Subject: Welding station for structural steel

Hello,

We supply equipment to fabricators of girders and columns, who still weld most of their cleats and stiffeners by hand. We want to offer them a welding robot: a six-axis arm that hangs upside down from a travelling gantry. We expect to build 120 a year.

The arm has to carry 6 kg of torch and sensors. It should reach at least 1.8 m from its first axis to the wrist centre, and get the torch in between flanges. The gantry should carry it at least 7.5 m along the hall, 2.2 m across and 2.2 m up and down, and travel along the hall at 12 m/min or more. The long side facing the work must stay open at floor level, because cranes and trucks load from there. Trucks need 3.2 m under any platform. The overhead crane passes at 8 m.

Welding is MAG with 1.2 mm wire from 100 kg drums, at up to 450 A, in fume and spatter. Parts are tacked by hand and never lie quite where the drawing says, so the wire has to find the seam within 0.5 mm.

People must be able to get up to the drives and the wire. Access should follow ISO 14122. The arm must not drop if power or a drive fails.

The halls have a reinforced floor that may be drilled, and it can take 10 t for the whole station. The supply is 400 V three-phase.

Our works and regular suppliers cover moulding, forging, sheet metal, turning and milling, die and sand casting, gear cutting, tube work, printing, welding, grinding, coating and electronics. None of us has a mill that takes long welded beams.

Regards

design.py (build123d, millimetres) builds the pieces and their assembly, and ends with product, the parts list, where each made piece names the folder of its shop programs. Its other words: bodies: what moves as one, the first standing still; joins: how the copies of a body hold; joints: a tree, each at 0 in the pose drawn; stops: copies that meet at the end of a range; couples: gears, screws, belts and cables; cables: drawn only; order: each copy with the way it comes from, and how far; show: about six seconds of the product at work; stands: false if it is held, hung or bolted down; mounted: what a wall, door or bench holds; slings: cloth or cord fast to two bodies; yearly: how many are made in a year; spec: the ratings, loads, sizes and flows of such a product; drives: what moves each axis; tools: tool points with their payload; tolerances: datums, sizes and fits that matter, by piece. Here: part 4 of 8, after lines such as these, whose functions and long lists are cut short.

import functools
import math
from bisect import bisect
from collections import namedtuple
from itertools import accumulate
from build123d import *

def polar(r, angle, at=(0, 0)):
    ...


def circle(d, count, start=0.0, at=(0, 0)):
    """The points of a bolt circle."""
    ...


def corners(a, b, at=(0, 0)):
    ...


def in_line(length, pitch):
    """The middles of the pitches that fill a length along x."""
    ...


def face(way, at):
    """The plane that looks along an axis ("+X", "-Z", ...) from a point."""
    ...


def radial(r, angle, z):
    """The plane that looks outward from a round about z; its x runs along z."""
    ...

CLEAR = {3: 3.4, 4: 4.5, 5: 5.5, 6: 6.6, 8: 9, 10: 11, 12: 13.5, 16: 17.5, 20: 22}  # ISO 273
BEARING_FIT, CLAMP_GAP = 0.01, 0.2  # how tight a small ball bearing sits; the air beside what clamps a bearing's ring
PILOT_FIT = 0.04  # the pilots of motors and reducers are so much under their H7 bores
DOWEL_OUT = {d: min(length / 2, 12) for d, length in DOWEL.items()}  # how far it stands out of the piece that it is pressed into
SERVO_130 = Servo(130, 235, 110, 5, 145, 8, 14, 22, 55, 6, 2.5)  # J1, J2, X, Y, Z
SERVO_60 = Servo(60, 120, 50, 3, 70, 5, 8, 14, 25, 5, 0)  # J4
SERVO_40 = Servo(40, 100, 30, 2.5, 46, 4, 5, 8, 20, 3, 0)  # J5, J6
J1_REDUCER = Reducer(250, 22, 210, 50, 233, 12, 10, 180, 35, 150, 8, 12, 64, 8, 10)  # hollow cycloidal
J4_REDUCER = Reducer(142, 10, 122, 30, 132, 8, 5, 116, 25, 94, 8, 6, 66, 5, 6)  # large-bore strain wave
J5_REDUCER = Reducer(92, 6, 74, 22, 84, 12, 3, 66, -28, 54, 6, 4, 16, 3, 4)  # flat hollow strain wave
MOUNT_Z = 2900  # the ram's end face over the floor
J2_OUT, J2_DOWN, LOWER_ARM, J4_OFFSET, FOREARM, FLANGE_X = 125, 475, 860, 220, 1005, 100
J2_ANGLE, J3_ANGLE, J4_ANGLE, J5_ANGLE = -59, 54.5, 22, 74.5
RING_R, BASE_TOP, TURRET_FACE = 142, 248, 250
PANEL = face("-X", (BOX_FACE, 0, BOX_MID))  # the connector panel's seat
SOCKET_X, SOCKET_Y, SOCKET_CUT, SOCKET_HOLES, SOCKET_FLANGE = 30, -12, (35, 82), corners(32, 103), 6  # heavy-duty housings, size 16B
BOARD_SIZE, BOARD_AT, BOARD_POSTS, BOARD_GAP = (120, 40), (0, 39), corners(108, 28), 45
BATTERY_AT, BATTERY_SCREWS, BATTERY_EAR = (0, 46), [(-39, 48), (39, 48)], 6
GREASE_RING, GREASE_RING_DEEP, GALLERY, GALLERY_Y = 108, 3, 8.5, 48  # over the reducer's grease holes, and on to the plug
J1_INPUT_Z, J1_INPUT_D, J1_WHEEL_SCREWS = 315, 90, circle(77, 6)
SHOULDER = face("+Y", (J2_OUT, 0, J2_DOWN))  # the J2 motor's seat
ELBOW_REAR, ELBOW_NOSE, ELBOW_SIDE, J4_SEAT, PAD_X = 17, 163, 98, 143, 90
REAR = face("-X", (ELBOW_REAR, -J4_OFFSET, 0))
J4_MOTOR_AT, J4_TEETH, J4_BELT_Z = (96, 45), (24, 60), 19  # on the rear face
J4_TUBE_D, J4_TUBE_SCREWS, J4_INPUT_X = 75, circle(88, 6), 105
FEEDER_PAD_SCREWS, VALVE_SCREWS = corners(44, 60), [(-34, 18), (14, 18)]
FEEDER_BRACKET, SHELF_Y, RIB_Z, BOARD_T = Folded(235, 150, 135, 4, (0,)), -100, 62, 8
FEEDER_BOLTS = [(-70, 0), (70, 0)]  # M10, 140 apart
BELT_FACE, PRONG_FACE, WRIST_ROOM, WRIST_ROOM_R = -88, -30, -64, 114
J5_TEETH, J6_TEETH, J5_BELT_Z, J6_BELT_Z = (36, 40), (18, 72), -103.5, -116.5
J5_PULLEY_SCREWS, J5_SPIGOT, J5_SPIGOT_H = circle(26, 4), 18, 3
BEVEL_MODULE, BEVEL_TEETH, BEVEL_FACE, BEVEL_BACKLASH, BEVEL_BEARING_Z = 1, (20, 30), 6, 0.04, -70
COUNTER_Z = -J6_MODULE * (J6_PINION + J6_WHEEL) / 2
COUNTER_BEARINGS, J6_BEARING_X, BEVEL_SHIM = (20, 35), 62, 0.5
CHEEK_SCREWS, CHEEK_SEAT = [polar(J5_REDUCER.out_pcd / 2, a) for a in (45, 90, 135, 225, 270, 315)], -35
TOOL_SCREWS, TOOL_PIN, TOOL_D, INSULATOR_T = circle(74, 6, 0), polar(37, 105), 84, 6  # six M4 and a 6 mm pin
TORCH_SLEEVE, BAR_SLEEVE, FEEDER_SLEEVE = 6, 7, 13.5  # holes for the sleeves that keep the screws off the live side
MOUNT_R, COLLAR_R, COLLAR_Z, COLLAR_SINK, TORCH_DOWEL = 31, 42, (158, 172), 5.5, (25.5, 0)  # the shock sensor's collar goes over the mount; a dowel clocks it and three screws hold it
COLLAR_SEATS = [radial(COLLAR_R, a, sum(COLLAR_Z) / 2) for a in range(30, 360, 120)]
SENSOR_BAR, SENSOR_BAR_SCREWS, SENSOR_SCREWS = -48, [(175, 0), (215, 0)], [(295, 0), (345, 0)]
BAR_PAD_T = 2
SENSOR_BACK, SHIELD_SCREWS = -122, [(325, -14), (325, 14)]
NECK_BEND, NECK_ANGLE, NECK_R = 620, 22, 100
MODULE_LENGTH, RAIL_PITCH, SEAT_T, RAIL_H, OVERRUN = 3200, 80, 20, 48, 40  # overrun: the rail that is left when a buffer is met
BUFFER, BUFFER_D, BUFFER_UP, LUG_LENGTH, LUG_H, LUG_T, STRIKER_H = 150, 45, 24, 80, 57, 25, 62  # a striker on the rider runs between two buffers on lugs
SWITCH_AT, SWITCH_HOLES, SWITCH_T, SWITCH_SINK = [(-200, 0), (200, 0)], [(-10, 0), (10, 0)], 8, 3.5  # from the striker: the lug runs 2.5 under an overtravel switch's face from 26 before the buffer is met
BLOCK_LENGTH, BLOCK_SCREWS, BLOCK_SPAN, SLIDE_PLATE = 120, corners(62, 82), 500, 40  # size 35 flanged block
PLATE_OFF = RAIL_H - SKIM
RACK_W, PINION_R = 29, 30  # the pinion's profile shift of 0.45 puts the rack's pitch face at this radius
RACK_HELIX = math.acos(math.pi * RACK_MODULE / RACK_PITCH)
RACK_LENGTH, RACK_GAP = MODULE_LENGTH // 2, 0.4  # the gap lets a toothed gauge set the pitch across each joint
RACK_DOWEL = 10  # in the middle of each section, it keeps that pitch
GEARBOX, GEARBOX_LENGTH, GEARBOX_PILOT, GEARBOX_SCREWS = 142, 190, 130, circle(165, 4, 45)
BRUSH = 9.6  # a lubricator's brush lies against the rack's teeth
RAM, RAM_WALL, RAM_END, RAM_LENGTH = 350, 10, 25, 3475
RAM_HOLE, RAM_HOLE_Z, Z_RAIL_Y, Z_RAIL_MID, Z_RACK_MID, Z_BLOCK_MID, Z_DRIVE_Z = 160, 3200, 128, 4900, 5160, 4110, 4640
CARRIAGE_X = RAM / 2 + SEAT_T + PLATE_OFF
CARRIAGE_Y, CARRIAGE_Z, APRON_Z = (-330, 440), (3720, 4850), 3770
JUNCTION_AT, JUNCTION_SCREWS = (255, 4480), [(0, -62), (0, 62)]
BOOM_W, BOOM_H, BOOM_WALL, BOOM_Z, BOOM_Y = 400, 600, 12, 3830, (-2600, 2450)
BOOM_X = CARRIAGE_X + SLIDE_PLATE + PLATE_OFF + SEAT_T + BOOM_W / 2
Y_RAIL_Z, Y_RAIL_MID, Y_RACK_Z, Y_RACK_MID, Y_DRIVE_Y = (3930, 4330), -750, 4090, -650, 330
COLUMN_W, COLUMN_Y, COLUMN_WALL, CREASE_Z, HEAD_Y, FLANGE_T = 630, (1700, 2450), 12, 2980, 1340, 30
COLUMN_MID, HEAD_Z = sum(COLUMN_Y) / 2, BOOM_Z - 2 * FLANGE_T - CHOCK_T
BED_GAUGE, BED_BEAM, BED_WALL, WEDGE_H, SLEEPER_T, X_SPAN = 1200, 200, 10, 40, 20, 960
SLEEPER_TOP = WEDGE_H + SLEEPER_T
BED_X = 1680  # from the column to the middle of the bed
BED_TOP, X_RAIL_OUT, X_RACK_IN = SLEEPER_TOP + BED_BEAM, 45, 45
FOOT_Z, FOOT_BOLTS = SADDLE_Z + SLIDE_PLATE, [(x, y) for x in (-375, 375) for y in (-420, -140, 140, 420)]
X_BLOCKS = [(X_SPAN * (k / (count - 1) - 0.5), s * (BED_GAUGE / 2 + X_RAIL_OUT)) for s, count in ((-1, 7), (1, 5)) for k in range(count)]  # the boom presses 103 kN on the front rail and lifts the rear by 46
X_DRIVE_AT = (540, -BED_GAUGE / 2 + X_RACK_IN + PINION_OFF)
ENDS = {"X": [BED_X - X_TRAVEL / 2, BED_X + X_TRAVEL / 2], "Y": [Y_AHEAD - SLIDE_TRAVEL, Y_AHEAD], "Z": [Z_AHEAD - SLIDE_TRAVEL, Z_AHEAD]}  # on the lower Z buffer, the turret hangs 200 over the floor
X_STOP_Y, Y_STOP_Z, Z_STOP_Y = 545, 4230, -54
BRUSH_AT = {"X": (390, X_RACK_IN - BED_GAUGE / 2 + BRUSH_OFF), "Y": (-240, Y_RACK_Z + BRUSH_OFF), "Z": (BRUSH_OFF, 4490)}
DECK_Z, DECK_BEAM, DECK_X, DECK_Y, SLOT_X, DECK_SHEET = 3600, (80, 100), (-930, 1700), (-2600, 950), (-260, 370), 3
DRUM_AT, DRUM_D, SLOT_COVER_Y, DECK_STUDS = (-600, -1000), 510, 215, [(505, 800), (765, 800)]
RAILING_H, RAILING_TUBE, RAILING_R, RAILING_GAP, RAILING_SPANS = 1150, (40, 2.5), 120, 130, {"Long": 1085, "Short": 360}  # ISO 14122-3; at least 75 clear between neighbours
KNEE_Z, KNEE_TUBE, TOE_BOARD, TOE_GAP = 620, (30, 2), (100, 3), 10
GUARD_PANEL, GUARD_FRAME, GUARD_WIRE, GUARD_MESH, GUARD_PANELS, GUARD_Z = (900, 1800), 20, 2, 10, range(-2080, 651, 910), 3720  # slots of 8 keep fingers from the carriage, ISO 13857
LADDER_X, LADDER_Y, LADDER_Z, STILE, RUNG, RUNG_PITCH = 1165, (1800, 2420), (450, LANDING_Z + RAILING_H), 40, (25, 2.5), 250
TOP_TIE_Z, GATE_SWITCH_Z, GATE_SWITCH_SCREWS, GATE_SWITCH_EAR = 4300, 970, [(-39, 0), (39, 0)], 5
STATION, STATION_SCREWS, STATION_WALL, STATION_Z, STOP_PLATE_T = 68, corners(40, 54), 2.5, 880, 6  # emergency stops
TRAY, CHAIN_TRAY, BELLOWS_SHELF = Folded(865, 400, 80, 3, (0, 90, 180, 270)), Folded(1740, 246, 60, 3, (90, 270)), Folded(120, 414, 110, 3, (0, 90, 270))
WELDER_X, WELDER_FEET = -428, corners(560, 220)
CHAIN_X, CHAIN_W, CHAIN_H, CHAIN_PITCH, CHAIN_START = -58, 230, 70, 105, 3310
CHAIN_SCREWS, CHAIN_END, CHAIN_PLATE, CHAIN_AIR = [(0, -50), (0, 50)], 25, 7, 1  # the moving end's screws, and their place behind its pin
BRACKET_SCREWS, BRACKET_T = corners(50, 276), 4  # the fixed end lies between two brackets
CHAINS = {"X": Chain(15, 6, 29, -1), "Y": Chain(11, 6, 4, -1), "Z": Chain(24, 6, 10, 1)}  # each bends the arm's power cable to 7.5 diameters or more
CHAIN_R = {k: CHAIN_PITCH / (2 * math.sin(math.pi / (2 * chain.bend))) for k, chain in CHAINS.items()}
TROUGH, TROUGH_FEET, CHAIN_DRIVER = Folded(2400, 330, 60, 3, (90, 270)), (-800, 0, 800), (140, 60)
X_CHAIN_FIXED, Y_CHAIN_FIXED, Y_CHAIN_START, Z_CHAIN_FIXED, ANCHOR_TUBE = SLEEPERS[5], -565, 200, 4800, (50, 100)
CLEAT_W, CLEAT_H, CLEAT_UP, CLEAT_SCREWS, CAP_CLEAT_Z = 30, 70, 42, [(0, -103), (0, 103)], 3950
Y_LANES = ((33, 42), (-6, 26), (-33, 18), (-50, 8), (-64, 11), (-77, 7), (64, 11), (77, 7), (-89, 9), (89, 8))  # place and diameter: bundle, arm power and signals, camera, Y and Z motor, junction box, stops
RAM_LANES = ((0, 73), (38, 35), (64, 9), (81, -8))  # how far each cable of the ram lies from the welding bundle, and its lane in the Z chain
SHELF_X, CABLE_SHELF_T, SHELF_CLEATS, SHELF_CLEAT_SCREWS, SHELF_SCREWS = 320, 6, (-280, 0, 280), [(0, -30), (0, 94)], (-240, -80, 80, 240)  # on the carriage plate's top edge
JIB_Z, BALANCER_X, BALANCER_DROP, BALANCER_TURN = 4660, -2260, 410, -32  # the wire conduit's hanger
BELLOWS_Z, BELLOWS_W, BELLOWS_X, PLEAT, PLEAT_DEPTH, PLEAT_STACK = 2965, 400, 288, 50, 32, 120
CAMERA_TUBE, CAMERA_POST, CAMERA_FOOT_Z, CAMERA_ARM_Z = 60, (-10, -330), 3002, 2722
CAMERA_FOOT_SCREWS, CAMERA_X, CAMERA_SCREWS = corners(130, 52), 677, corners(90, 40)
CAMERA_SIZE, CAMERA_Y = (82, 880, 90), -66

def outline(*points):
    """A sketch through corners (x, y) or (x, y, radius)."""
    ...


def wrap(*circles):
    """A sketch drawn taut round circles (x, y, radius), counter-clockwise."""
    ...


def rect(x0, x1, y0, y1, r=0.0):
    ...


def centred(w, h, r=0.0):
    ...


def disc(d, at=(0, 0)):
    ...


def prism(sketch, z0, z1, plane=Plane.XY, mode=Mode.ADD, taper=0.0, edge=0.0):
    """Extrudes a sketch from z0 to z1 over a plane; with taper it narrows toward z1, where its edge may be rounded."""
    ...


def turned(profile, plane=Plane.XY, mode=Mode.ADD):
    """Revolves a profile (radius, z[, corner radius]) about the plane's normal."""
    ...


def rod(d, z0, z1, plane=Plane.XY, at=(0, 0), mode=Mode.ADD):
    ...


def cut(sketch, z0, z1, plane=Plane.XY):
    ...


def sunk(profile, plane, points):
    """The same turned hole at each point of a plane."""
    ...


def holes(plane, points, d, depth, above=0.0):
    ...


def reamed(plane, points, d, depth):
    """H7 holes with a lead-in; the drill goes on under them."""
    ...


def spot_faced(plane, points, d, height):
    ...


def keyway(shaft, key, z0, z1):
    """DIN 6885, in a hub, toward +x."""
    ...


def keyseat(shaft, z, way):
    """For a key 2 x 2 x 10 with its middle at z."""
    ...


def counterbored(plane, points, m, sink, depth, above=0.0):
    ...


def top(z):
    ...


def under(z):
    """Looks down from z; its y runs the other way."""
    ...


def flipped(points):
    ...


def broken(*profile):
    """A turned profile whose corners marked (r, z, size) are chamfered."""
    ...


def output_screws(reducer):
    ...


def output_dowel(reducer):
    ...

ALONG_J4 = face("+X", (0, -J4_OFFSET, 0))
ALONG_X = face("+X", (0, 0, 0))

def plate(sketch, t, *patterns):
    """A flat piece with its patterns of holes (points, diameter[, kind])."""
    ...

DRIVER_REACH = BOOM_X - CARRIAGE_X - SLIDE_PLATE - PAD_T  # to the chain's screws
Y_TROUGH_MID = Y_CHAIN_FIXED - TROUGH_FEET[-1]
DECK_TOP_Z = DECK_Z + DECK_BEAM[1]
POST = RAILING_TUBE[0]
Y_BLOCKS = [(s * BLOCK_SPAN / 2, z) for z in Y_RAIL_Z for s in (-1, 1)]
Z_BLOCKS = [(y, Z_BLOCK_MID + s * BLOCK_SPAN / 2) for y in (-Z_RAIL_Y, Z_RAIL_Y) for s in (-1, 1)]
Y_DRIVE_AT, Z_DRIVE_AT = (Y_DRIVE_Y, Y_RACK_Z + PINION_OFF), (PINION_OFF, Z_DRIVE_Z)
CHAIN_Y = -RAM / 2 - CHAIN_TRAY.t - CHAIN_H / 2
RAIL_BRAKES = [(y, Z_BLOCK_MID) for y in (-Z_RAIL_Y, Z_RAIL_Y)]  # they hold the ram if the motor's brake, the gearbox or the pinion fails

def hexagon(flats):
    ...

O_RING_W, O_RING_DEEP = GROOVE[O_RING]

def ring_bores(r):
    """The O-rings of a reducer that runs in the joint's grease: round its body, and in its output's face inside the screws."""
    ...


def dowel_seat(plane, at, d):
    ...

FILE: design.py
def output_threads(r):
    """The output's tapped holes: their face, points, thread and depth."""
    if r is J5_REDUCER:
        return under(r.out_z), CHEEK_SCREWS, r.out_screw, 9
    return top(r.out_z), output_screws(r), r.out_screw, 2 * r.out_screw + 2


def make_reducer_output(r):  # with the main bearings and the gearing inside it
    o, seat = (r.out - PILOT_FIT) / 2, BELT_FACE - BEVEL_BEARING_Z
    room = {J1_REDUCER: J1_INPUT_D / 2 + 0.2, J4_REDUCER: 39.2}.get(r, r.bore / 2)
    with BuildPart() as output:
        if r is J5_REDUCER:
            turned([(21, r.out_z), (o, r.out_z), (o, 5), (17.2, 5), (17.2, -16), (6.8, -16), (6.8, seat), (8 - BEARING_FIT / 2, seat), (8 - BEARING_FIT / 2, seat - 5), (21, seat - 5)])
        else:
            step = [(r.bore / 2, 12), (room, 12)] if room > r.bore / 2 else []
            race = [(room, -20), (room + 4, -20), (room + 4, -30), (room, -30)] * (r is J1_REDUCER)
            turned(broken((room, -r.depth), (o, -r.depth), (o, r.out_z, 0.5), (r.bore / 2, r.out_z), *step, *race))
        if r.depth > 30:
            turned([(ring_bores(r)[1] / 2 + u, r.out_z + v) for u, v in ((0, -O_RING_DEEP), (O_RING_W, -O_RING_DEEP), (O_RING_W, 1), (0, 1))], mode=Mode.SUBTRACT)
        if r is J1_REDUCER:  # the grease's way through the gearing is drawn as plain holes
            holes(top(r.out_z), circle(GREASE_RING - 4, 6, 30), 5, r.out_z + r.depth)
        holes(*output_threads(r))
        dowel_seat(output_threads(r)[0], *output_dowel(r))
    return output.part


def make_j1_input():
    end = TURRET_FACE - J1_INPUT_Z
    with BuildPart() as shaft:
        turned(broken((32, end), (J1_INPUT_D / 2, end, 0.5), (J1_INPUT_D / 2, -29.9), (49, -29.9), (49, -20.1), (J1_INPUT_D / 2, -20.1), (J1_INPUT_D / 2, 11.8), (32, 11.8)))
        holes(under(end), J1_WHEEL_SCREWS, 6, 14)
    return shaft.part


def make_input_gear(s, motor_z):  # keyed on the motor's shaft and drawn on by a screw
    mouth, end = 10 - motor_z, s.reach - motor_z
    with BuildPart() as gear:
        turned([(s.shaft / 2, mouth), (18, mouth), (18, end + 12), (12.8, end + 12), (12.8, 22), (6, 22), (6, end + 10), (3.3, end + 10), (3.3, end), (s.shaft / 2, end)])
        keyway(s.shaft, s.key, mouth, end)
    return gear.part


def make_j4_input():
    end = J4_INPUT_X - J4_SEAT
    with BuildPart() as shaft:
        turned([(36, end), (49, end), (49, -30.2), (39, -30.2), (39, 11.8), (33, 11.8), (33, end + 2), (36, end + 2)])
        holes(under(end), J4_TUBE_SCREWS, 4, 7.5)
    return shaft.part


PULLEY_HALF, BELT_WIDTH, PITCH_LINE = 6, 9, {3: 0.381, 5: 0.572}  # HTD 3M and 5M
J5_PULLEY_Z = BELT_FACE - J5_BELT_Z - PULLEY_HALF


def make_j5_input():
    with BuildPart() as shaft:
        turned([(6, -15.8), (17, -15.8), (17, J5_PULLEY_Z), (6, J5_PULLEY_Z)])
        turned(broken((6, 0), (J5_SPIGOT / 2 - 0.005, 0), (J5_SPIGOT / 2 - 0.005, J5_SPIGOT_H, 0.3), (6, J5_SPIGOT_H)), top(J5_PULLEY_Z))  # centres the pulley and the bearing in it
        holes(top(J5_PULLEY_Z), J5_PULLEY_SCREWS, 3, 10)
    return shaft.part


def pulley_r(teeth, pitch):
    return teeth * pitch / (2 * math.pi) - PITCH_LINE[pitch]


Pulley = namedtuple("Pulley", "teeth pitch bore hub hub_length screw_z screw key")
PULLEYS = {"J4 motor pulley": Pulley(J4_TEETH[0], 5, SERVO_60.shaft, 28, 8, -10, 4, SERVO_60.key), "J4 pulley": Pulley(J4_TEETH[1], 5, J4_TUBE_D, 90, 8, -10, 4, 0),
           "J5 motor pulley": Pulley(J5_TEETH[0], 3, SERVO_40.shaft, 18, 5, -8.5, 3, SERVO_40.key), "J5 pulley": Pulley(J5_TEETH[1], 3, 13, 0, 0, 0, 0, 0),
           "J6 motor pulley": Pulley(J6_TEETH[0], 3, SERVO_40.shaft, 18, 5, -8.5, 3, SERVO_40.key), "J6 pulley": Pulley(J6_TEETH[1], 3, 8, 0, 0, 0, 4, 2)}


def make_pulley(p):  # the belt runs on z = 0, the hub lies below
    r, h = pulley_r(p.teeth, p.pitch), PULLEY_HALF
    with BuildPart() as pulley:
        turned([(0, -h), (r + 2, -h), (r + 2, 1 - h), (r, 1 - h), (r, h - 1), (r + 2, h - 1), (r + 2, h), (0, h)])
        sunk([(0, 1 - h), (0.31 * p.pitch, 1 - h), (0.31 * p.pitch, h - 1), (0, h - 1)], Plane.XY, circle(2 * r - 0.24 * p.pitch, p.teeth))
        if p.hub:
            rod(p.hub, -h - p.hub_length, -h)
        holes(top(h), [(0, 0)], p.bore, 2 * h + p.hub_length)
        if p.key:
            keyway(p.bore, p.key, -h - p.hub_length, h)
        if p.screw:
            rod(p.screw, 0, r + 3, face("+Y", (0, 0, p.screw_z)), mode=Mode.SUBTRACT)
        else:
            counterbored(top(h), J5_PULLEY_SCREWS, 3, 4, 2 * h)
            holes(top(h), [(0, 0)], 16 - BEARING_FIT, 5)  # bearing 688
            holes(under(-h), [(0, 0)], J5_SPIGOT, J5_SPIGOT_H + CLAMP_GAP)
    return pulley.part


def belt_teeth(teeth, pitch, span):
    lean = math.asin((teeth[1] - teeth[0]) * pitch / (2 * math.pi * span))
    return round(2 * span * math.cos(lean) / pitch + sum(teeth) / 2 + (teeth[1] - teeth[0]) * lean / math.pi)


def make_belt(teeth, pitch, span):  # from the driven pulley at the origin to the motor's on +x; teeth are drawn on the free runs only
    small, large = (pulley_r(n, pitch) for n in teeth)
    way, run = math.degrees(math.acos((large - small) / span)), math.sqrt(span ** 2 - (large - small) ** 2)
    with BuildPart() as belt:
        prism(wrap((0, 0, large + 0.4 * pitch), (span, 0, small + 0.4 * pitch)), -BELT_WIDTH / 2, BELT_WIDTH / 2)
        cut(wrap((0, 0, large), (span, 0, small)), -BELT_WIDTH / 2, BELT_WIDTH / 2)
        tooth = Solid.extrude(top(-BELT_WIDTH / 2) * outline(*((u * pitch, v * pitch) for u, v in ((0.1, -0.33), (0.1, 0.33), (-0.38, 0.15), (-0.38, -0.15)))), (0, 0, BELT_WIDTH))
        with Locations(*(Rot(0, 0, side * way) * Pos(large, -side * k * pitch) for side in (-1, 1) for k in range(5, int(run / pitch) - 3))):
            add(tooth)
    return belt.part


def bevel_teeth(teeth, mate):
    """Straight bevel teeth of 20 degrees on their cone; the apex is the origin, the gear lies toward -z, and on +x the larger one has a tooth and the smaller one a gap."""
    m, r, z = BEVEL_MODULE, BEVEL_MODULE * teeth / 2, BEVEL_MODULE * mate / 2
    out, up, inner = z / math.hypot(r, z), r / math.hypot(r, z), 1 - BEVEL_FACE / math.hypot(r, z)
    back = r / out  # the radius of the spur gear that has the same teeth
    involute = lambda q: math.tan(a := math.acos(min(back * math.cos(math.radians(20)) / q, 1))) - a
    half = lambda q: math.degrees((math.pi * m - BEVEL_BACKLASH) / (4 * back) + involute(back) - involute(q))
    point = lambda q, w, f: ((r + (q - back) * out) * f, w * f, ((q - back) * up - z) * f)
    flank = [polar(back + h * m, half(back + h * m)) for h in (-1.5, -0.7, -0.35, 0, 0.45, 0.9)]
    root, toe = point(back - 1.3 * m, 0, 1.01), point(back - 1.3 * m, 0, inner - 0.02)
    turned([(0, toe[2]), (toe[0], toe[2]), (root[0], root[2]), (root[0] - 0.5, root[2] - 1), (0, root[2] - 1)])
    with PolarLocations(0, teeth, 180 / teeth * (teeth < mate)):
        add(Solid.make_loft([Wire.make_polygon([point(q, w, f) for q, w in flank + flipped(flank[::-1])]) for f in (1, inner)], ruled=True))


BEVEL_SCREW_X = 14


def make_bevel_gear():
    with BuildPart() as gear:
        bevel_teeth(*BEVEL_TEETH[::-1])
        rod(15, -17.5, -11)
        rod(12, BEVEL_SHIM - COUNTER_BEARINGS[0], -17.5)
        holes(top(0), [(0, 0)], 8, 21)
        keyway(8, 2, -21, 0)
        rod(3, 0, 8, face("-X", (0, 0, -BEVEL_SCREW_X)), mode=Mode.SUBTRACT)
    return gear.part


def make_bevel_pinion():
    with BuildPart() as pinion:
        bevel_teeth(*BEVEL_TEETH)
        rod(10, BEVEL_BEARING_Z + 5 - COUNTER_Z, -16)
        rod(8, J6_BELT_Z - PULLEY_HALF - COUNTER_Z, -17)
        keyseat(8, J6_BELT_Z - COUNTER_Z, "+X")
    return pinion.part


def make_rail(length):  # profile rail, size 35
    half = [(17, 0), (17, 10), (12.5, 14), (12.5, 19), (17, 23), (17, 27), (15, 29)]
    with BuildPart() as rail:
        prism(outline(*half, *((-y, z) for y, z in half[::-1])), -length / 2, length / 2, ALONG_X)
        counterbored(top(29), in_line(length, RAIL_PITCH), 8, 12, 29)
    return rail.part


def make_block(length=BLOCK_LENGTH):
    half = [(17.05, 7.5), (17.05, 10), (12.55, 14.02), (12.55, 18.98), (17.05, 22.98), (17.05, 29.05)]
    body = [(34, 7.5), (34, 30), (50, 30), (50, RAIL_H), (-50, RAIL_H), (-50, 30), (-34, 30), (-34, 7.5)]
    with BuildPart() as block:
        prism(outline(*half[::-1], *body, *((-y, z) for y, z in half)), -length / 2, length / 2, ALONG_X)
        holes(top(RAIL_H), BLOCK_SCREWS, 10, 18)
    return block.part


def make_rack():  # one section; its right-handed teeth look toward -y, and its ends lean with them
    end, lean = (RACK_LENGTH - RACK_GAP) / 2, RACK_W / 2 * math.tan(RACK_HELIX)
    with BuildPart() as rack:
        prism(outline((-end - lean, 0), (end - lean, 0), (end + lean, RACK_W), (lean - end, RACK_W)), -RACK_W / 2, RACK_W / 2, Plane.XZ)
        counterbored(top(RACK_W), in_line(RACK_LENGTH, RAIL_PITCH), 8, 12, RACK_W)
        reamed(top(RACK_W), [(0, 0)], RACK_DOWEL, RACK_W)
    return rack.part


PINION_Z = -SLIDE_PLATE - PLATE_OFF + 2
SPLINE_Z = PINION_Z + 5


def spline(play, z0, z1, mode=Mode.ADD):  # ISO 14, 6 x 28 x 32
    rod(28 + 2 * play, z0, z1, mode=mode)
    for angle in (0, 60, 120):
        prism(centred(31.2 + 2 * play, 7 + 2 * play), z0, z1, Plane.XY.rotated((0, 0, angle)), mode)


def make_rack_pinion():
    with BuildPart() as pinion:
        turned(broken((20, PINION_Z), (PINION_R, PINION_Z, 1), (PINION_R, PINION_Z + RACK_W, 1), (0, PINION_Z + RACK_W), (0, SPLINE_Z), (20, SPLINE_Z)))
        spline(0.01, SPLINE_Z, PINION_Z + RACK_W, Mode.SUBTRACT)
    return pinion.part


GEARBOX_MOTOR_SCREWS = circle(SERVO_130.pcd, 4, 0)


def make_gearbox_case():
    with BuildPart() as case:
        prism(centred(GEARBOX, GEARBOX, 10), 0, 15)
        turned([(0, -15), (GEARBOX_PILOT / 2, -15), (GEARBOX_PILOT / 2, 1), (69, 1), (69, 125), (60, 130), (60, GEARBOX_LENGTH - 5), (0, GEARBOX_LENGTH - 5)])
        prism(centred(130, 130, 8), GEARBOX_LENGTH - 22, GEARBOX_LENGTH, Plane.XY.rotated((0, 0, 45)))
        turned([(0, -15), (22.6, -15), (22.6, 20), (55, 20), (55, 120), (20.1, 120), (20.1, GEARBOX_LENGTH - 6), (55, GEARBOX_LENGTH - 6), (55, GEARBOX_LENGTH), (0, GEARBOX_LENGTH)], mode=Mode.SUBTRACT)
        holes(top(15), GEARBOX_SCREWS, CLEAR[10], 15)
        holes(top(GEARBOX_LENGTH), GEARBOX_MOTOR_SCREWS, 8, 18)
    return case.part


def make_gearbox_output():
    with BuildPart() as shaft:
        turned([(0, PINION_Z + RACK_W), (22.5, PINION_Z + RACK_W), (22.5, 20.1), (54.8, 20.1), (54.8, 110), (0, 110)])
        spline(0, SPLINE_Z + CLAMP_GAP, PINION_Z + RACK_W)
        holes(under(SPLINE_Z + CLAMP_GAP), [(0, 0)], 10, 20)
    return shaft.part


def make_gearbox_input():
    end = GEARBOX_LENGTH - SERVO_130.reach
    with BuildPart() as sun:
        turned([(0, 110.1), (24, 110.1), (24, 119.9), (20, 119.9), (20, GEARBOX_LENGTH - 10), (11, GEARBOX_LENGTH - 10), (11, end), (0, end)])
        keyway(SERVO_130.shaft, SERVO_130.key, end, GEARBOX_LENGTH)
    return sun.part


def make_buffer():  # its rod gives by the overrun
    body, r = BUFFER - OVERRUN - 16, BUFFER_D / 2
    with BuildPart() as buffer:
        turned([(0, -15), (5, -15), (5, 0), (r, 0), (r, body, 2), (7, body), (7, BUFFER - 15), (19, BUFFER - 15), (19, BUFFER, 3), (0, BUFFER)])
    return buffer.part


def make_overtravel_switch():  # it senses on its broad face
    with BuildPart() as switch:
        prism(centred(32, 20, 2), 0, SWITCH_T)
        counterbored(top(SWITCH_T), SWITCH_HOLES, 3, SWITCH_SINK, SWITCH_T)
    return switch.part


def make_stop_station():  # ISO 13850
    with BuildPart() as station:
        prism(centred(STATION, STATION, 5), 0, 53)
        turned([(0, 53), (14.5, 53), (14.5, 64), (11, 64), (11, 73), (20, 73), (20, 92, 8), (0, 92)])
        counterbored(top(53), STATION_SCREWS, 4, 53 - STATION_WALL, 53)
    return station.part


def make_gate_switch():
    with BuildPart() as switch:
        add(plate(centred(88, 25, 3), GATE_SWITCH_EAR, (GATE_SWITCH_SCREWS, CLEAR[4])))
        prism(centred(66, 25, 3), 0, 18)
    return switch.part


PENDANT = -130, 130, -50, 140


def make_pendant_holder():
    grown = lambda by: rect(*(edge + math.copysign(by, edge) for edge in PENDANT), 30 + by)
    with BuildPart() as holder:
        add(plate(grown(4), 25, (STATION_SCREWS, CLEAR[4])))
        cut(grown(1.5), STATION_WALL, 25)
    return holder.part


def make_teach_pendant():
    with BuildPart() as pendant:
        prism(rect(*PENDANT, 30), 0, 50)
        cut(centred(80, 80, 10), 0, 10)  # the hand's grip, with the enabling switch
        cut(rect(-110, 60, -25, 115, 4), 48, 50)  # screen
        turned([(0, 50), (11, 50), (11, 58), (16, 58), (16, 70, 5), (0, 70)], Plane((95, 105, 0)))  # stop button
    return pendant.part


def make_junction_box():
    with BuildPart() as box:
        add(plate(centred(30, 144, 4), 4, (JUNCTION_SCREWS, CLEAR[6])))
        prism(centred(100, 104, 6), 0, 55)
    return box.part


def make_lubricator():  # stands on the slide's plate
    rack = RACK_W - PLATE_OFF - SLIDE_PLATE
    with BuildPart() as lubricator:
        turned([(0, rack - 27), (BRUSH / 2, rack - 27), (BRUSH / 2, rack), (3, rack), (3, -14), (6, -14), (6, 8), (30, 24), (30, 85, 4), (0, 85)])
        prism(hexagon(19), 0, 8)
    return lubricator.part


def make_levelling_wedge():  # the anchor goes through it, and its screw looks toward +y; drawn as one block at mid-height
    with BuildPart() as wedge:
        add(plate(rect(-50, 50, -160, 60, 6), WEDGE_H, ([(0, 0)], 26)))
        prism(hexagon(19), 0, 14, face("+Y", (0, 60, WEDGE_H / 2)))
    return wedge.part


def make_safety_gate():  # x runs from one stile of the ladder to the other; it opens toward the landing, -y, and is drawn shut
    width, low, high = LADDER_Y[1] - LADDER_Y[0] - STILE, KNEE_Z - 15, RAILING_H - 30
    with BuildPart() as gate:
        prism(rect(30, width - 20, low, high, 60), -12, 12, Plane.XZ)
        cut(rect(55, width - 45, low + 25, high - 25, 35), -12, 12, Plane.XZ)
        for z in (low + 70, low + 300):
            prism(centred(36, 24).moved(Pos(18, 0)), z, z + 80)
            rod(28, z, z + 80, at=(18, -8))
        prism(outline((width - 40, -10), (width - 40, -POST / 2 - 4), (width + 30, -POST / 2 - 4), (width + 30, -POST / 2), (width - 25, -POST / 2), (width - 25, -10)), low + 200, low + 280)  # strike plate
        prism(rect(width - 40, width - 2, -STILE / 2 - 18, -10), GATE_SWITCH_Z - 33, GATE_SWITCH_Z + 33)  # the gate switch's coded actuator
    return gate.part


def make_guard_panel():  # stands on y = 0; the mesh's cross wires are left off
    (w, h), t = GUARD_PANEL, GUARD_FRAME
    with BuildPart() as panel:
        prism(rect(-w / 2, w / 2, 0, h), 0, t)
        for y0, y1 in ((t, (h - t) / 2), ((h + t) / 2, h - t)):
            cut(rect(t - w / 2, w / 2 - t, y0, y1), 0, t)
        with GridLocations(GUARD_MESH, 0, (w - 2 * t) // GUARD_MESH, 1):
            add(Solid.make_cylinder(GUARD_WIRE / 2, h - t, face("+Y", (0, t / 2, t / 2))))
    return panel.part

def make_cleat(lanes, screw_points):  # the cables run along x; its rail and its clamps are drawn as one block
    (_, y0), (_, y1) = screw_points
    with BuildPart() as cleat:
        add(plate(rect(-CLEAT_W / 2, CLEAT_W / 2, y0 - 7, y1 + 7, 3), CLEAT_H, (screw_points, CLEAR[6])))
        for y, d in lanes:
            rod(d, -CLEAT_W, CLEAT_W, ALONG_X, (y, CLEAT_UP), Mode.SUBTRACT)
    return cleat.part


def make_cable_cleat():
    return make_cleat(Y_LANES, CLEAT_SCREWS)


def make_carriage_cleat():
    return make_cleat([(off, d) for (off, _), (_, d) in zip(RAM_LANES, Y_LANES)], SHELF_CLEAT_SCREWS)


def make_balancer():  # hangs from z = 0, with its cord and the conduit's ring
    with BuildPart() as balancer:
        rod(20, -45, 0)
        turned([(0, -30), (55, -30, 10), (55, 30, 10), (0, 30)], face("+X", (0, 0, -95)))
        rod(3, 12 - BALANCER_DROP, -140)
        turned([(6.2, -12), (15, -12), (15, 12), (6.2, 12)], face("+X", (0, 0, -BALANCER_DROP)))
        holes(top(0), [(0, 0)], 8, 18)
    return balancer.part


def make_anchor():  # with its nut and washer; the 210 mm that are bonded in the floor are left off
    with BuildPart() as anchor:
        turned(broken((0, 0), (12, 0), (12, SLEEPER_TOP), (22, SLEEPER_TOP), (22, SLEEPER_TOP + 4), (12, SLEEPER_TOP + 4), (12, SLEEPER_TOP + 32, 2), (0, SLEEPER_TOP + 32)))
        prism(hexagon(36), SLEEPER_TOP + 4, SLEEPER_TOP + 25)
    return anchor.part


def make_supply_box():
    with BuildPart() as box:
        prism(centred(400, 300, 8), 0, 180)
        rod(64, 180, 192)  # the isolator's handle
        prism(centred(16, 60, 4), 192, 214)
    return box.part


def make_work_clamp():
    with BuildPart() as clamp:
        prism(outline((-40, -110, 10), (-25, -110), (-25, -35, 6), (25, -35, 6), (25, -110), (40, -110, 10), (40, -15, 10), (14, -15), (14, 30), (-14, 30), (-14, -15), (-40, -15, 10)), 0, 24)
        rod(12, 0, 85, ALONG_X, (-90, 12))
        rod(8, 55, 125, face("-Y", (79, 0, 12)))
    return clamp.part


def chain_link():
    """A link of the energy chain along x: two side plates and two cross bars."""
    with BuildPart() as link:
        for side in (-1, 1):
            prism(wrap((0, 0, CHAIN_H / 2), (CHAIN_PITCH - 30, 0, CHAIN_H / 2 - 2)), side * (CHAIN_W / 2 - 14), side * CHAIN_W / 2)
            prism(rect(20, 62, side * 27, side * 33), 5 - CHAIN_W / 2, CHAIN_W / 2 - 5)
    return link.part


def make_energy_chain(k):  # x runs from the moving end to the bend, which turns to -y; its links are drawn as one piece, so it doesn't roll here
    chain, r, turn = CHAINS[k], CHAIN_R[k], 180 / CHAINS[k].bend
    end, inner = chain.run * CHAIN_PITCH, chain.side * (CHAIN_H / 2 - CHAIN_PLATE)
    pins = [*(Pos(n * CHAIN_PITCH, 0) for n in range(chain.run)), *(Pos(*polar(r, 90 - n * turn, (end, -r))) * Rot(0, 0, -(n + 0.5) * turn) for n in range(chain.bend)),
            *(Pos(end - n * CHAIN_PITCH, -2 * r) * Rot(0, 0, 180) for n in range(chain.back))]
    with BuildPart() as links:
        with Locations(*pins):
            add(chain_link())
        prism(rect(CHAIN_END - 14, CHAIN_END + 14, inner, chain.side * CHAIN_H / 2), -CHAIN_W / 2 + 2, CHAIN_W / 2 - 2)
        holes(chain_end(k), CHAIN_SCREWS, CLEAR[6], CHAIN_PLATE)
        spot_faced(chain_end(k), CHAIN_SCREWS, 14, CHAIN_H)
    return links.part


def chain_end(k):
    """The face of the moving end's plate on which its screws bear."""
    side = CHAINS[k].side
    return face("-Y" if side > 0 else "+Y", (CHAIN_END, side * (CHAIN_H / 2 - CHAIN_PLATE), 0))


def make_chain_bracket():  # its pins in the last link aren't drawn
    wall = CHAIN_W / 2 + CHAIN_AIR
    with BuildPart() as bracket:
        prism(outline((wall, 0), (wall + 34, 0), (wall + 34, BRACKET_T), (wall + BRACKET_T, BRACKET_T, 3), (wall + BRACKET_T, 60), (wall, 60)), -40, 40, ALONG_X)
        holes(top(BRACKET_T), BRACKET_SCREWS[1::2], CLEAR[6], BRACKET_T)
    return bracket.part


CLOTH = 1


def make_slot_cover():  # 36 folds hang in the slot from slats that ride on the deck beams, and open to 2.9 m; y runs from the carriage to the deck's end
    length, half, lift = DECK_Y[1] - SLOT_COVER_Y, (SLOT_X[1] - SLOT_X[0]) / 2, CARRIAGE_Z[0] - DECK_TOP_Z
    last = length - DECK_BEAM[0] - 6
    folds = [(40 + (last - 40) * k / 36, 2 - 80 * (k % 2)) for k in range(37)]
    with BuildPart() as cover:
        prism(outline(*folds, *((y, z - 4.5) for y, z in folds[::-1])), 10 - half, half - 10, ALONG_X)
        for y, _ in folds[::2]:
            prism(rect(y - CLOTH / 2, y + CLOTH / 2, 0, 10), -half - 18, half + 18, ALONG_X)
        prism(outline((0, lift - CLOTH), (39.5, lift - CLOTH), (39.5, 1), (40.5, 1), (40.5, lift), (0, lift)), 10 - half, half - 10, ALONG_X)  # the end flaps
        prism(rect(last, length - 10, 0, CLOTH), 10 - half, half - 10, ALONG_X)
    return cover.part


def make_wire_drum():
    with BuildPart() as drum:
        turned([(0, 0), (DRUM_D / 2, 0), (DRUM_D / 2, 790), (260, 790), (260, 810), (250, 810), (40, 1000, 20), (12, 1000), (12, 1030), (0, 1030)])
    return drum.part


BELLOWS_MID, BELLOWS_H = RAM / 2 + BELLOWS_SHELF.length / 2, CARRIAGE_Z[0] - BELLOWS_Z


def make_bellows():  # 106 folds open to 3.2 m; the 80 that lie shut in the shelf are drawn as a plain sleeve
    count, x0, x1 = 2 * round((BELLOWS_H - PLEAT_STACK) / PLEAT), 3 - BELLOWS_SHELF.length / 2, BELLOWS_X - BELLOWS_MID

    def crease(inset, back=0):
        return rect(x0 - back, x1 - inset, inset - BELLOWS_W / 2, BELLOWS_W / 2 - inset)

    def folds(inset, back):
        return [top(PLEAT_STACK + (BELLOWS_H - CLOTH - PLEAT_STACK) * k / count) * crease(PLEAT_DEPTH * (k % 2) + inset, back) for k in range(count + 1)]

    with BuildPart() as bellows:
        loft(folds(0, 0), ruled=True)
        loft(folds(1.5 * CLOTH, 1), ruled=True, mode=Mode.SUBTRACT)
        for z0, z1, width in ((0, CLOTH, PLEAT_DEPTH), (CLOTH, PLEAT_STACK, CLOTH), (BELLOWS_H - CLOTH, BELLOWS_H, PLEAT_DEPTH)):  # the stack between the end frames
            prism(crease(0), z0, z1)
            cut(crease(width, 1), z0, z1)
    return bellows.part


def screw_head(plane, d):
    """A flush screw in the skin of a bought unit."""
    holes(plane, [(0, 0)], d, 0.8, above=1)
    cut(hexagon(d / 2), 0, -2.5, plane)


def make_camera():
    w, length, h = CAMERA_SIZE
    with BuildPart() as camera:
        prism(centred(w, h, 3), -length / 2, length / 2, Plane.XZ)
        for y in (-330, 130, 330):  # windows of the projector and the two cameras
            cut(rect(-20, 20, y - 25, y + 25, 4), -h / 2, 2 - h / 2)
        cut(rect(-10, 10, 22, 40, 2), length / 2 - 2, length / 2, Plane.XZ)
        for y in (6 - length / 2, length / 2 - 7):  # seams of the end caps
            cut(centred(w + 2, h + 2), y, y + 1, Plane.XZ)
            prism(centred(w - 2, h - 2, 2), y, y + 1, Plane.XZ)
        holes(under(-h / 2), [(20, 204)], 6, 1)  # lamp
        prism(rect(-160, 80, -30, h / 2 + 14, 4), w / 2 - 10, w / 2 + 5, ALONG_X)  # side cover of the processor
        holes(camera_seat(), CAMERA_SCREWS, 5, 12)
    return camera.part


def camera_seat():
    return face("-X", (-CAMERA_SIZE[0] / 2, CAMERA_POST[1] - CAMERA_Y, 0))


WELDER_HALF, WELDER_SIDE, COOLER_H, WELDER_H, FILTER = 325, 170, 337, 872, 46
WELDER_SOCKETS = {"torch": (-110, 400, 44), "hot": (-110, 280, 26), "cold": (-110, 120, 26), "work": (-20, 400, 44), "mains": (110, 400, 36), "control": (110, 520, 30)}


def louvres(z0, rows):
    blade = Solid.extrude(ALONG_X * outline((1, 0), (-5, 0), (1, 14)), (78, 0, 0))
    with Locations(*(Pos(x, -WELDER_SIDE, z0 + 23 * k) for x in (-292, -185) for k in range(rows))):
        add(blade)


def panel_screws(points):
    for at in points:
        rod(12, WELDER_SIDE - 1, WELDER_SIDE + 3, Plane.XZ, at)


def make_water_cooler():
    with BuildPart() as cooler:
        prism(centred(2 * WELDER_HALF, 2 * WELDER_SIDE), 0, COOLER_H - 3)
        prism(centred(2 * WELDER_HALF, 2 * WELDER_SIDE - 8), COOLER_H - 3, COOLER_H)
        louvres(115, 8)
        panel_screws([(-300, 85), (0, 85), (280, 85), (-305, 205), (295, 210)])
        holes(under(0), WELDER_FEET, 8, 16)
    return cooler.part


def make_power_source():
    with BuildPart() as source:
        prism(outline((-WELDER_HALF, COOLER_H), (WELDER_HALF, COOLER_H), (WELDER_HALF, WELDER_H), (70 - WELDER_HALF, WELDER_H), (-WELDER_HALF, 700)), -WELDER_SIDE, WELDER_SIDE, Plane.XZ)
        louvres(370, 9)
        panel_screws([(-300, 400), (0, 360), (290, 390), (295, 800), (-245, 815)])
    return source.part


def make_welder_ends():
    """The front and rear panels, each with its handle, and the rail between them."""
    h = WELDER_HALF
    with BuildPart() as ends:
        prism(outline((-h, 0), (-h, 700), (70 - h, WELDER_H), (45 - h, WELDER_H), (-h - 18, 705), (-h - 18, 0)), -WELDER_SIDE, WELDER_SIDE, Plane.XZ)
        prism(rect(h, h + 20, 0, WELDER_H), -WELDER_SIDE, WELDER_SIDE, Plane.XZ)
        prism(rect(55 - h, h + 10, WELDER_H, WELDER_H + 6), -40, 40, Plane.XZ)
        for x in (-235, 300):
            prism(outline((x - 60, WELDER_H), (x + 60, WELDER_H), (x + 48, WELDER_H + 70, 40), (x - 48, WELDER_H + 70, 40)), -30, 30, Plane.XZ)
            cut(rect(x - 28, x + 28, WELDER_H + 10, WELDER_H + 48, 16), -40, 40, Plane.XZ)
        with Locations(*(Pos(h + 20, y, z) for y in range(-70, 131, 20) for z in range(110, 271, 20))):  # the cooler's grille
            Box(8, 16, 16, mode=Mode.SUBTRACT)
        y, z, _ = WELDER_SOCKETS["hot"]
        turned([(0, -90), (16, -90, 5), (18, -24), (22, -24), (22, 16, 3), (0, 16)], Plane((h + 55 + FILTER / 2 - 2, y, z)))  # water filter
        rod(20, h + 50, h + 55 + FILTER, ALONG_X, (y, z))
        for y, z, d in WELDER_SOCKETS.values():
            rod(d, h + 10, h + 55, ALONG_X, (y, z))
    return ends.part


def make_controller():
    with BuildPart() as case:
        prism(rect(-300, 465, -165, 165, 10), 0, 520)
        cut(rect(-301, 466, -166, -163), 250, 254)
        for point in [*corners(732, 220, (82, 390)), *corners(732, 190, (82, 125))]:  # screws of the side panels
            rod(10, 164, 167, Plane.XZ, point)
        prism(rect(350, 426, 296, 372, 6), 164, 185, Plane.XZ)  # cover of the service socket
        holes(under(0), WELDER_FEET, 8, 16)
    return case.part


FEEDER_MID = -PAD_X - FEEDER_BRACKET.length / 2
FEEDER_TOP, FEEDER_PLUG = SHELF_Y - BOARD_T, (-278, 60)


def make_wire_feeder():  # in the elbow's coordinates
    with BuildPart() as feeder:
        prism(outline((-312, FEEDER_TOP), (-318, -172), (-328, -178), (-340, -312, 12), (-125, -306, 8), (-125, FEEDER_TOP)), -60, 75)
        prism(rect(-126, -52, -300, -120, 14), -55, 40)
        prism(rect(-316, -200, -170, -128, 3), 70, 91)  # water manifold
        for x in (-254, -213):  # its studs
            rod(9, 74, 88, at=(x, -121))
        for x, y, z in ((-146, -122, 75), (-85, -132, 40)):  # latches of the lids
            prism(rect(x - 14, x + 14, y - 6, y + 6, 2), z - 1, z + 7)
        rod(10, 39, 54, at=(-104, -171))  # knob that sets the rolls' pressure
        prism(Pos(-104, -171) * hexagon(26), 54, 64)
        rod(84, -118, -55, at=(-230, -235))  # feed motor
        rod(40, -335, -310, ALONG_X, (-150, 10))  # current and gas inlet
        rod(24, -135, -120, ALONG_X, FEEDER_PLUG, Mode.SUBTRACT)
        rod(54, -54, -32, ALONG_J4)  # torch socket
        rod(18, -385, -325, ALONG_J4)  # wire inlet
        for x, y, length in ((-314, -138, -26), (-314, -162, -26), (-202, -138, 22), (-202, -162, 22)):
            rod(14, x, x + length, ALONG_X, (y, 82))
        holes(face("+Y", (FEEDER_MID, FEEDER_TOP, 0)), FEEDER_BOLTS, 10, 20)
    return feeder.part


def make_feeder_plug():
    with BuildPart() as plug:
        turned([(0, -10), (12, -10), (12, 1), (19, 1), (19, 26), (16, 26), (16, 50), (10, 58), (10, 74), (0, 74)])
    return plug.part


def make_gas_valve():
    with BuildPart() as valve:
        prism(rect(-44, 22, -2, 38, 2), 0, 42)
        prism(rect(-26, 6, 2, 34, 3), 42, 72)
        rod(16, 38, 46, face("+Y", (-10, 0, 24)))
        counterbored(top(42), VALVE_SCREWS, 4, 30, 42)
    return valve.part


def make_torch_mount():  # the torch's pieces lie along z, from the wrist centre
    z = FLANGE_X + INSULATOR_T
    with BuildPart() as mount:
        turned(broken((25, z), (TOOL_D / 2, z, 0.5), (TOOL_D / 2, z + 7), (MOUNT_R, z + 7), (MOUNT_R, COLLAR_Z[1], 0.5), (20, COLLAR_Z[1]), (20, 152), (25, 152)))
        cut(rect(-14, 14, z + 10, 148, 3), -40, 40, Plane.XZ.rotated((0, 0, -30)))
        holes(top(z + 7), TOOL_SCREWS, TORCH_SLEEVE, 7)
        holes(top(z + 7), [TOOL_PIN], 6.02, 7)
        dowel_seat(top(COLLAR_Z[1]), TORCH_DOWEL, 4)
        for seat in COLLAR_SEATS:
            holes(seat.offset(MOUNT_R - COLLAR_R), [(0, 0)], 5, 12)
    return mount.part


SENSOR_PAD = Plane((SENSOR_BAR + BAR_PAD_T, 0, 0), x_dir=(0, 0, 1), z_dir=(-1, 0, 0))


def make_shock_sensor():
    (mouth, floor), socket, r = COLLAR_Z, MOUNT_R + PILOT_FIT / 2, COLLAR_R
    with BuildPart() as sensor:
        turned(broken((0, 151), (19, 151), (19, floor), (socket, floor), (socket, mouth), (r, mouth, 1), (r, floor), (r - 1, floor), (r - 1, 232), (r, 232), (r, 242, 1), (0, 242)))
        prism(rect(163, 228, -15, 15), -10, 0, SENSOR_PAD)
        cut(rect(-16, 16, 178, 226, 2), -39, -45, Plane.XZ)
        cut(rect(-9, -2, 184, 202, 1), -38, -45, Plane.XZ)  # window of its lamp
        screw_head(radial(r - 1, 130, 209), 6)
        holes(SENSOR_PAD, SENSOR_BAR_SCREWS, 5, 14)
        holes(under(floor), [TORCH_DOWEL], 4.01, DOWEL_OUT[4] + 1)
        for seat in COLLAR_SEATS:
            counterbored(seat, [(0, 0)], 5, COLLAR_SINK, r - MOUNT_R + 1)
    return sensor.part


def make_torch_body():
    with BuildPart() as body:
        turned([(0, 242), (40, 242), (40, 254, 3), (35, 258), (33, 328, 3), (0, 328)])
    return body.part


def make_torch_nut():
    with BuildPart() as nut:
        turned(broken((0, 328), (28, 328, 1), (28, 366, 4), (0, 366)))
        holes(top(366), circle(60, 10), 8, 22)
        screw_head(radial(28, 140, 335), 5)  # locks the nut
    return nut.part


NECK_END = Pos(-NECK_R, 0, NECK_BEND) * Rot(0, -NECK_ANGLE, 0) * Pos(NECK_R, 0, 0)
NECK_STRAIGHT, NOZZLE = 30, 82


def make_torch_neck():
    with BuildPart() as neck:
        rod(22, 366, NECK_BEND)
        revolve(top(NECK_BEND) * disc(22), Axis((-NECK_R, 0, NECK_BEND), (0, -1, 0)), NECK_ANGLE)
        rod(22, 0, NECK_STRAIGHT, Plane(NECK_END))
    return neck.part


def make_gas_nozzle():  # with the contact tip inside it and the wire's end standing out
    with BuildPart() as nozzle:
        turned([(0, 0), (13, 0), (13, 10), (11.5, 10), (11.5, 15), (14, 15), (14, 32), (12.5, 32), (12.5, 55), (9.5, NOZZLE), (8, NOZZLE), (10.5, 55), (10.5, 45), (4, 45), (3, NOZZLE - 2), (0.6, NOZZLE - 2), (0.6, NOZZLE + 8), (0, NOZZLE + 8)])
    return nozzle.part


SENSOR_DEPTH, SENSOR_GLANDS = SENSOR_BAR - 10 - SENSOR_BACK, ((-10, 22), (10, 22), (0, 48))


def make_seam_sensor():  # stands on its bar, z = 0
    with BuildPart() as sensor:
        prism(outline((278, 0), (364, 0), (364, 40), (352, SENSOR_DEPTH), (278, SENSOR_DEPTH)), -28, 28, Plane.XZ)
        cut(rect(-30, 30, -1, SENSOR_DEPTH + 1), 286, 287, ALONG_X)  # seam of the rear cap
        prism(rect(-27, 27, 1, SENSOR_DEPTH - 1), 286, 287, ALONG_X)
        for y, z in SENSOR_GLANDS:
            rod(10, 262, 279, ALONG_X, (y, z))
        cut(rect(-20, 20, 8, 34, 3), 362, 365, ALONG_X)  # window
        holes(under(0), SENSOR_SCREWS, 5, 12)
        holes(top(SENSOR_DEPTH), SHIELD_SCREWS, 4, 9)
    return sensor.part


def make_socket():
    with BuildPart() as socket:
        prism(centred(43, 113, 4), 0, SOCKET_FLANGE)
        prism(centred(41, 92, 4), SOCKET_FLANGE, 26)
        prism(centred(SOCKET_CUT[0] - 1, SOCKET_CUT[1] - 1, 3), -22, 0)
        holes(top(SOCKET_FLANGE), SOCKET_HOLES, CLEAR[4], SOCKET_FLANGE)
    return socket.part


def make_socket_plug():
    with BuildPart() as plug:
        prism(centred(43, 93, 5), 26, 78, taper=3)
        turned([(0, 77), (18, 77), (18, 92), (15, 100), (0, 100)])
    return plug.part


def make_standoff():
    with BuildPart() as post:
        prism(hexagon(5.5), 0, BOARD_GAP)
        rod(3, -5, 0)
        holes(top(BOARD_GAP), [(0, 0)], 3, 8)
    return post.part


def make_battery():
    with BuildPart() as pack:
        prism(centred(90, 16, 3), 0, BATTERY_EAR)
        prism(centred(64, 28, 6), 0, 30)
        holes(top(BATTERY_EAR), [(x - BATTERY_AT[0], y - BATTERY_AT[1]) for x, y in BATTERY_SCREWS], CLEAR[4], BATTERY_EAR)
    return pack.part


def make_eye_bolt():  # DIN 580 M10
    with BuildPart() as eye:
        turned([(0, -17), (5, -17), (5, 0), (12.5, 0), (11, 8), (0, 8)])
        with Locations(Pos(0, 0, 23) * Rot(0, 90, 0)):
            Torus(17.5, 5)
    return eye.part


def make_grease_nipple():  # DIN 71412
    with BuildPart() as nipple:
        turned([(0, -5.5), (4, -5.5), (4, 1), (2.5, 3), (2.5, 6.5), (3.25, 8.5), (2, 10.5), (0, 10.5)])
        prism(hexagon(9), 0, 3)
    return nipple.part


def make_screw_plug():  # DIN 908 M12 x 1.5
    with BuildPart() as plug:
        turned([(0, -12), (6, -12), (6, 0), (8.5, 0), (8.5, 3, 0.5), (0, 3)])
        cut(hexagon(6), -4, 3)
    return plug.part


BUNDLE, CLIP_OFF = 42, 36  # the sleeve holds the current lead of 18, two water hoses of 16, the gas hose of 12 and the signal lead of 10


def make_cable_clip():
    with BuildPart() as clip:
        prism(rect(-8, 8, -8, CLIP_OFF), 0, 3)
        rod(BUNDLE + 8, -8, 8, ALONG_X, (CLIP_OFF, BUNDLE / 2 + 4.1))
        rod(BUNDLE, -8, 8, ALONG_X, (CLIP_OFF, BUNDLE / 2 + 4.1), Mode.SUBTRACT)
        holes(top(3), [(0, 0)], CLEAR[6], 3)
    return clip.part


# ================================================================ where everything stands
def at(way, point):
    return face(way, point).location


def along(point, way, across):
    """A place whose z runs along way and whose x runs across."""
    return Plane(point, x_dir=across, z_dir=way).location


def spread(place, points, z=0.0):
    return [place * Pos(x, y, z) for x, y in points]


X, Y, Z = Vector(1, 0, 0), Vector(0, 1, 0), Vector(0, 0, 1)
OVER = Rot(180, 0, 0)
ARM = Pos(0, 0, MOUNT_Z) * OVER
AT_J2 = ARM * SHOULDER.location
LOWER = AT_J2 * Rot(0, 0, 270 + J2_ANGLE)
AT_J3 = LOWER * Pos(LOWER_ARM, 0, 0)
ELBOW = AT_J3 * Rot(0, 0, 90 + J3_ANGLE)
CARRIER = ELBOW * Pos(FOREARM, -J4_OFFSET, 0) * Rot(-J4_ANGLE, 0, 0)
WRIST = CARRIER * Rot(0, 0, J5_ANGLE)
TOOL = WRIST * ALONG_X.location
AT_J4, ROLLED = ELBOW * ALONG_J4.location, CARRIER * at("+X", (-FOREARM, 0, 0))
AT_PANEL, AT_REAR, AT_BELTS = ARM * PANEL.location, ELBOW * REAR.location, CARRIER * Pos(0, 0, BELT_FACE) * OVER
AT_COLUMN, COLUMN_LEFT, COLUMN_RIGHT = Pos(BOOM_X, COLUMN_MID, 0), BOOM_X - COLUMN_W / 2, BOOM_X + COLUMN_W / 2
AT_BED = AT_COLUMN * Pos(BED_X, 0, 0)

# the slides: a place on each seat bar, with x along it and z away from the beam that carries it
RAILS = {"X": [AT_BED * Pos(0, s * (BED_GAUGE / 2 + X_RAIL_OUT), BED_TOP) for s in (-1, 1)],
         "Y": [at("-X", (BOOM_X - BOOM_W / 2, Y_RAIL_MID, z)) for z in Y_RAIL_Z],
         "Z": [along((RAM / 2, y, Z_RAIL_MID), X, Z) for y in (Z_RAIL_Y, -Z_RAIL_Y)]}
RACKS = {"X": AT_BED * Pos(0, X_RACK_IN - BED_GAUGE / 2, BED_TOP) * Rot(0, 0, 180), "Y": at("-X", (BOOM_X - BOOM_W / 2, Y_RACK_MID, Y_RACK_Z)), "Z": along((RAM / 2, 0, Z_RACK_MID), X, Z)}
TRACK_LENGTH = {"X": 3 * MODULE_LENGTH, "Y": MODULE_LENGTH, "Z": MODULE_LENGTH}
RACK_SECTIONS = {k: spread(place, in_line(TRACK_LENGTH[k], RACK_LENGTH)[::-1], SEAT_T) for k, place in RACKS.items()}  # each leans over the one before
BLOCKS = {"X": spread(AT_COLUMN, X_BLOCKS, BED_TOP + SEAT_T), "Y": [at("-X", (BOOM_X - BOOM_W / 2 - SEAT_T, y, z)) for y, z in Y_BLOCKS],
          "Z": [along((RAM / 2 + SEAT_T, y, z), X, Z) for y, z in Z_BLOCKS]}
GEARBOXES = {"X": AT_COLUMN * Pos(*X_DRIVE_AT, FOOT_Z), "Y": at("-X", (CARRIAGE_X, *Y_DRIVE_AT)), "Z": at("+X", (CARRIAGE_X + SLIDE_PLATE, *Z_DRIVE_AT))}
YOKES = {k: GEARBOXES[k] * Rot(0, 0, turn) for k, turn in zip("XYZ", (0, 180, -90))}
LUBRICATORS = {"X": AT_COLUMN * Pos(*BRUSH_AT["X"], FOOT_Z), "Y": at("-X", (CARRIAGE_X, *BRUSH_AT["Y"])), "Z": at("+X", (CARRIAGE_X + SLIDE_PLATE, *BRUSH_AT["Z"]))}
AT_RAIL_BRAKES, AT_JUNCTION = [along((RAM / 2 + SEAT_T, y, z), X, Z) for y, z in RAIL_BRAKES], at("-X", (CARRIAGE_X, *JUNCTION_AT))
SLIDES = {"X": ("bed", "column"), "Y": ("column", "carriage"), "Z": ("ram", "carriage")}  # who carries the rails, and who the blocks
LANES = {"X": AT_COLUMN * Pos(0, X_STOP_Y, BED_TOP), "Y": at("-X", (BOOM_X - BOOM_W / 2, 0, Y_STOP_Z)), "Z": along((RAM / 2, Z_STOP_Y, Z_BLOCK_MID), X, Z)}  # under each striker
RUNS, ON_EDGE = {**ENDS, "Z": [-end for end in ENDS["Z"][::-1]]}, Rot(90, 0, 0) * Pos(0, 0, -LUG_T / 2)  # how far a striker runs along its beam
LUGS = {k: [LANES[k] * Pos(end, 0, 0) * Rot(0, 0, turn) * Pos(LUG_LENGTH / 2 + BUFFER, 0, 0) * ON_EDGE for end, turn in zip(RUNS[k], (180, 0))] for k in "XYZ"}
SWITCHES = {k: [place * OVER for place in spread(LANES[k], SWITCH_AT, SEAT_T + PLATE_OFF)] for k in "XYZ"}

# the energy chains: their troughs, their moving ends, and the faces that their fixed ends are screwed to
BOOM_TOP = BOOM_Z + BOOM_H
TROUGHS = {"X": [AT_BED * Pos(X_CHAIN_FIXED - TROUGH_FEET[-1] - n * TROUGH.length, 0, SLEEPER_TOP) for n in (0, 1)], "Y": [Pos(BOOM_X, Y_TROUGH_MID, BOOM_TOP) * Rot(0, 0, 90)]}
FEET = {k: [place * Pos(x, 0, TROUGH.t) for place in places for x in TROUGH_FEET[::-1]] for k, places in TROUGHS.items()}
UPPER_RUN = {k: floor + TROUGH.t + CHAIN_AIR + CHAIN_H / 2 + 2 * CHAIN_R[k] for k, floor in (("X", SLEEPER_TOP), ("Y", BOOM_TOP))}
AT_CHAIN = {"X": along((COLUMN_LEFT - DRIVER_REACH + CHAIN_END, COLUMN_MID, UPPER_RUN["X"]), Y, -X), "Y": along((BOOM_X, Y_CHAIN_START, UPPER_RUN["Y"]), -X, -Y),
            "Z": along((CHAIN_X, CHAIN_Y, CHAIN_START), -X, Z)}
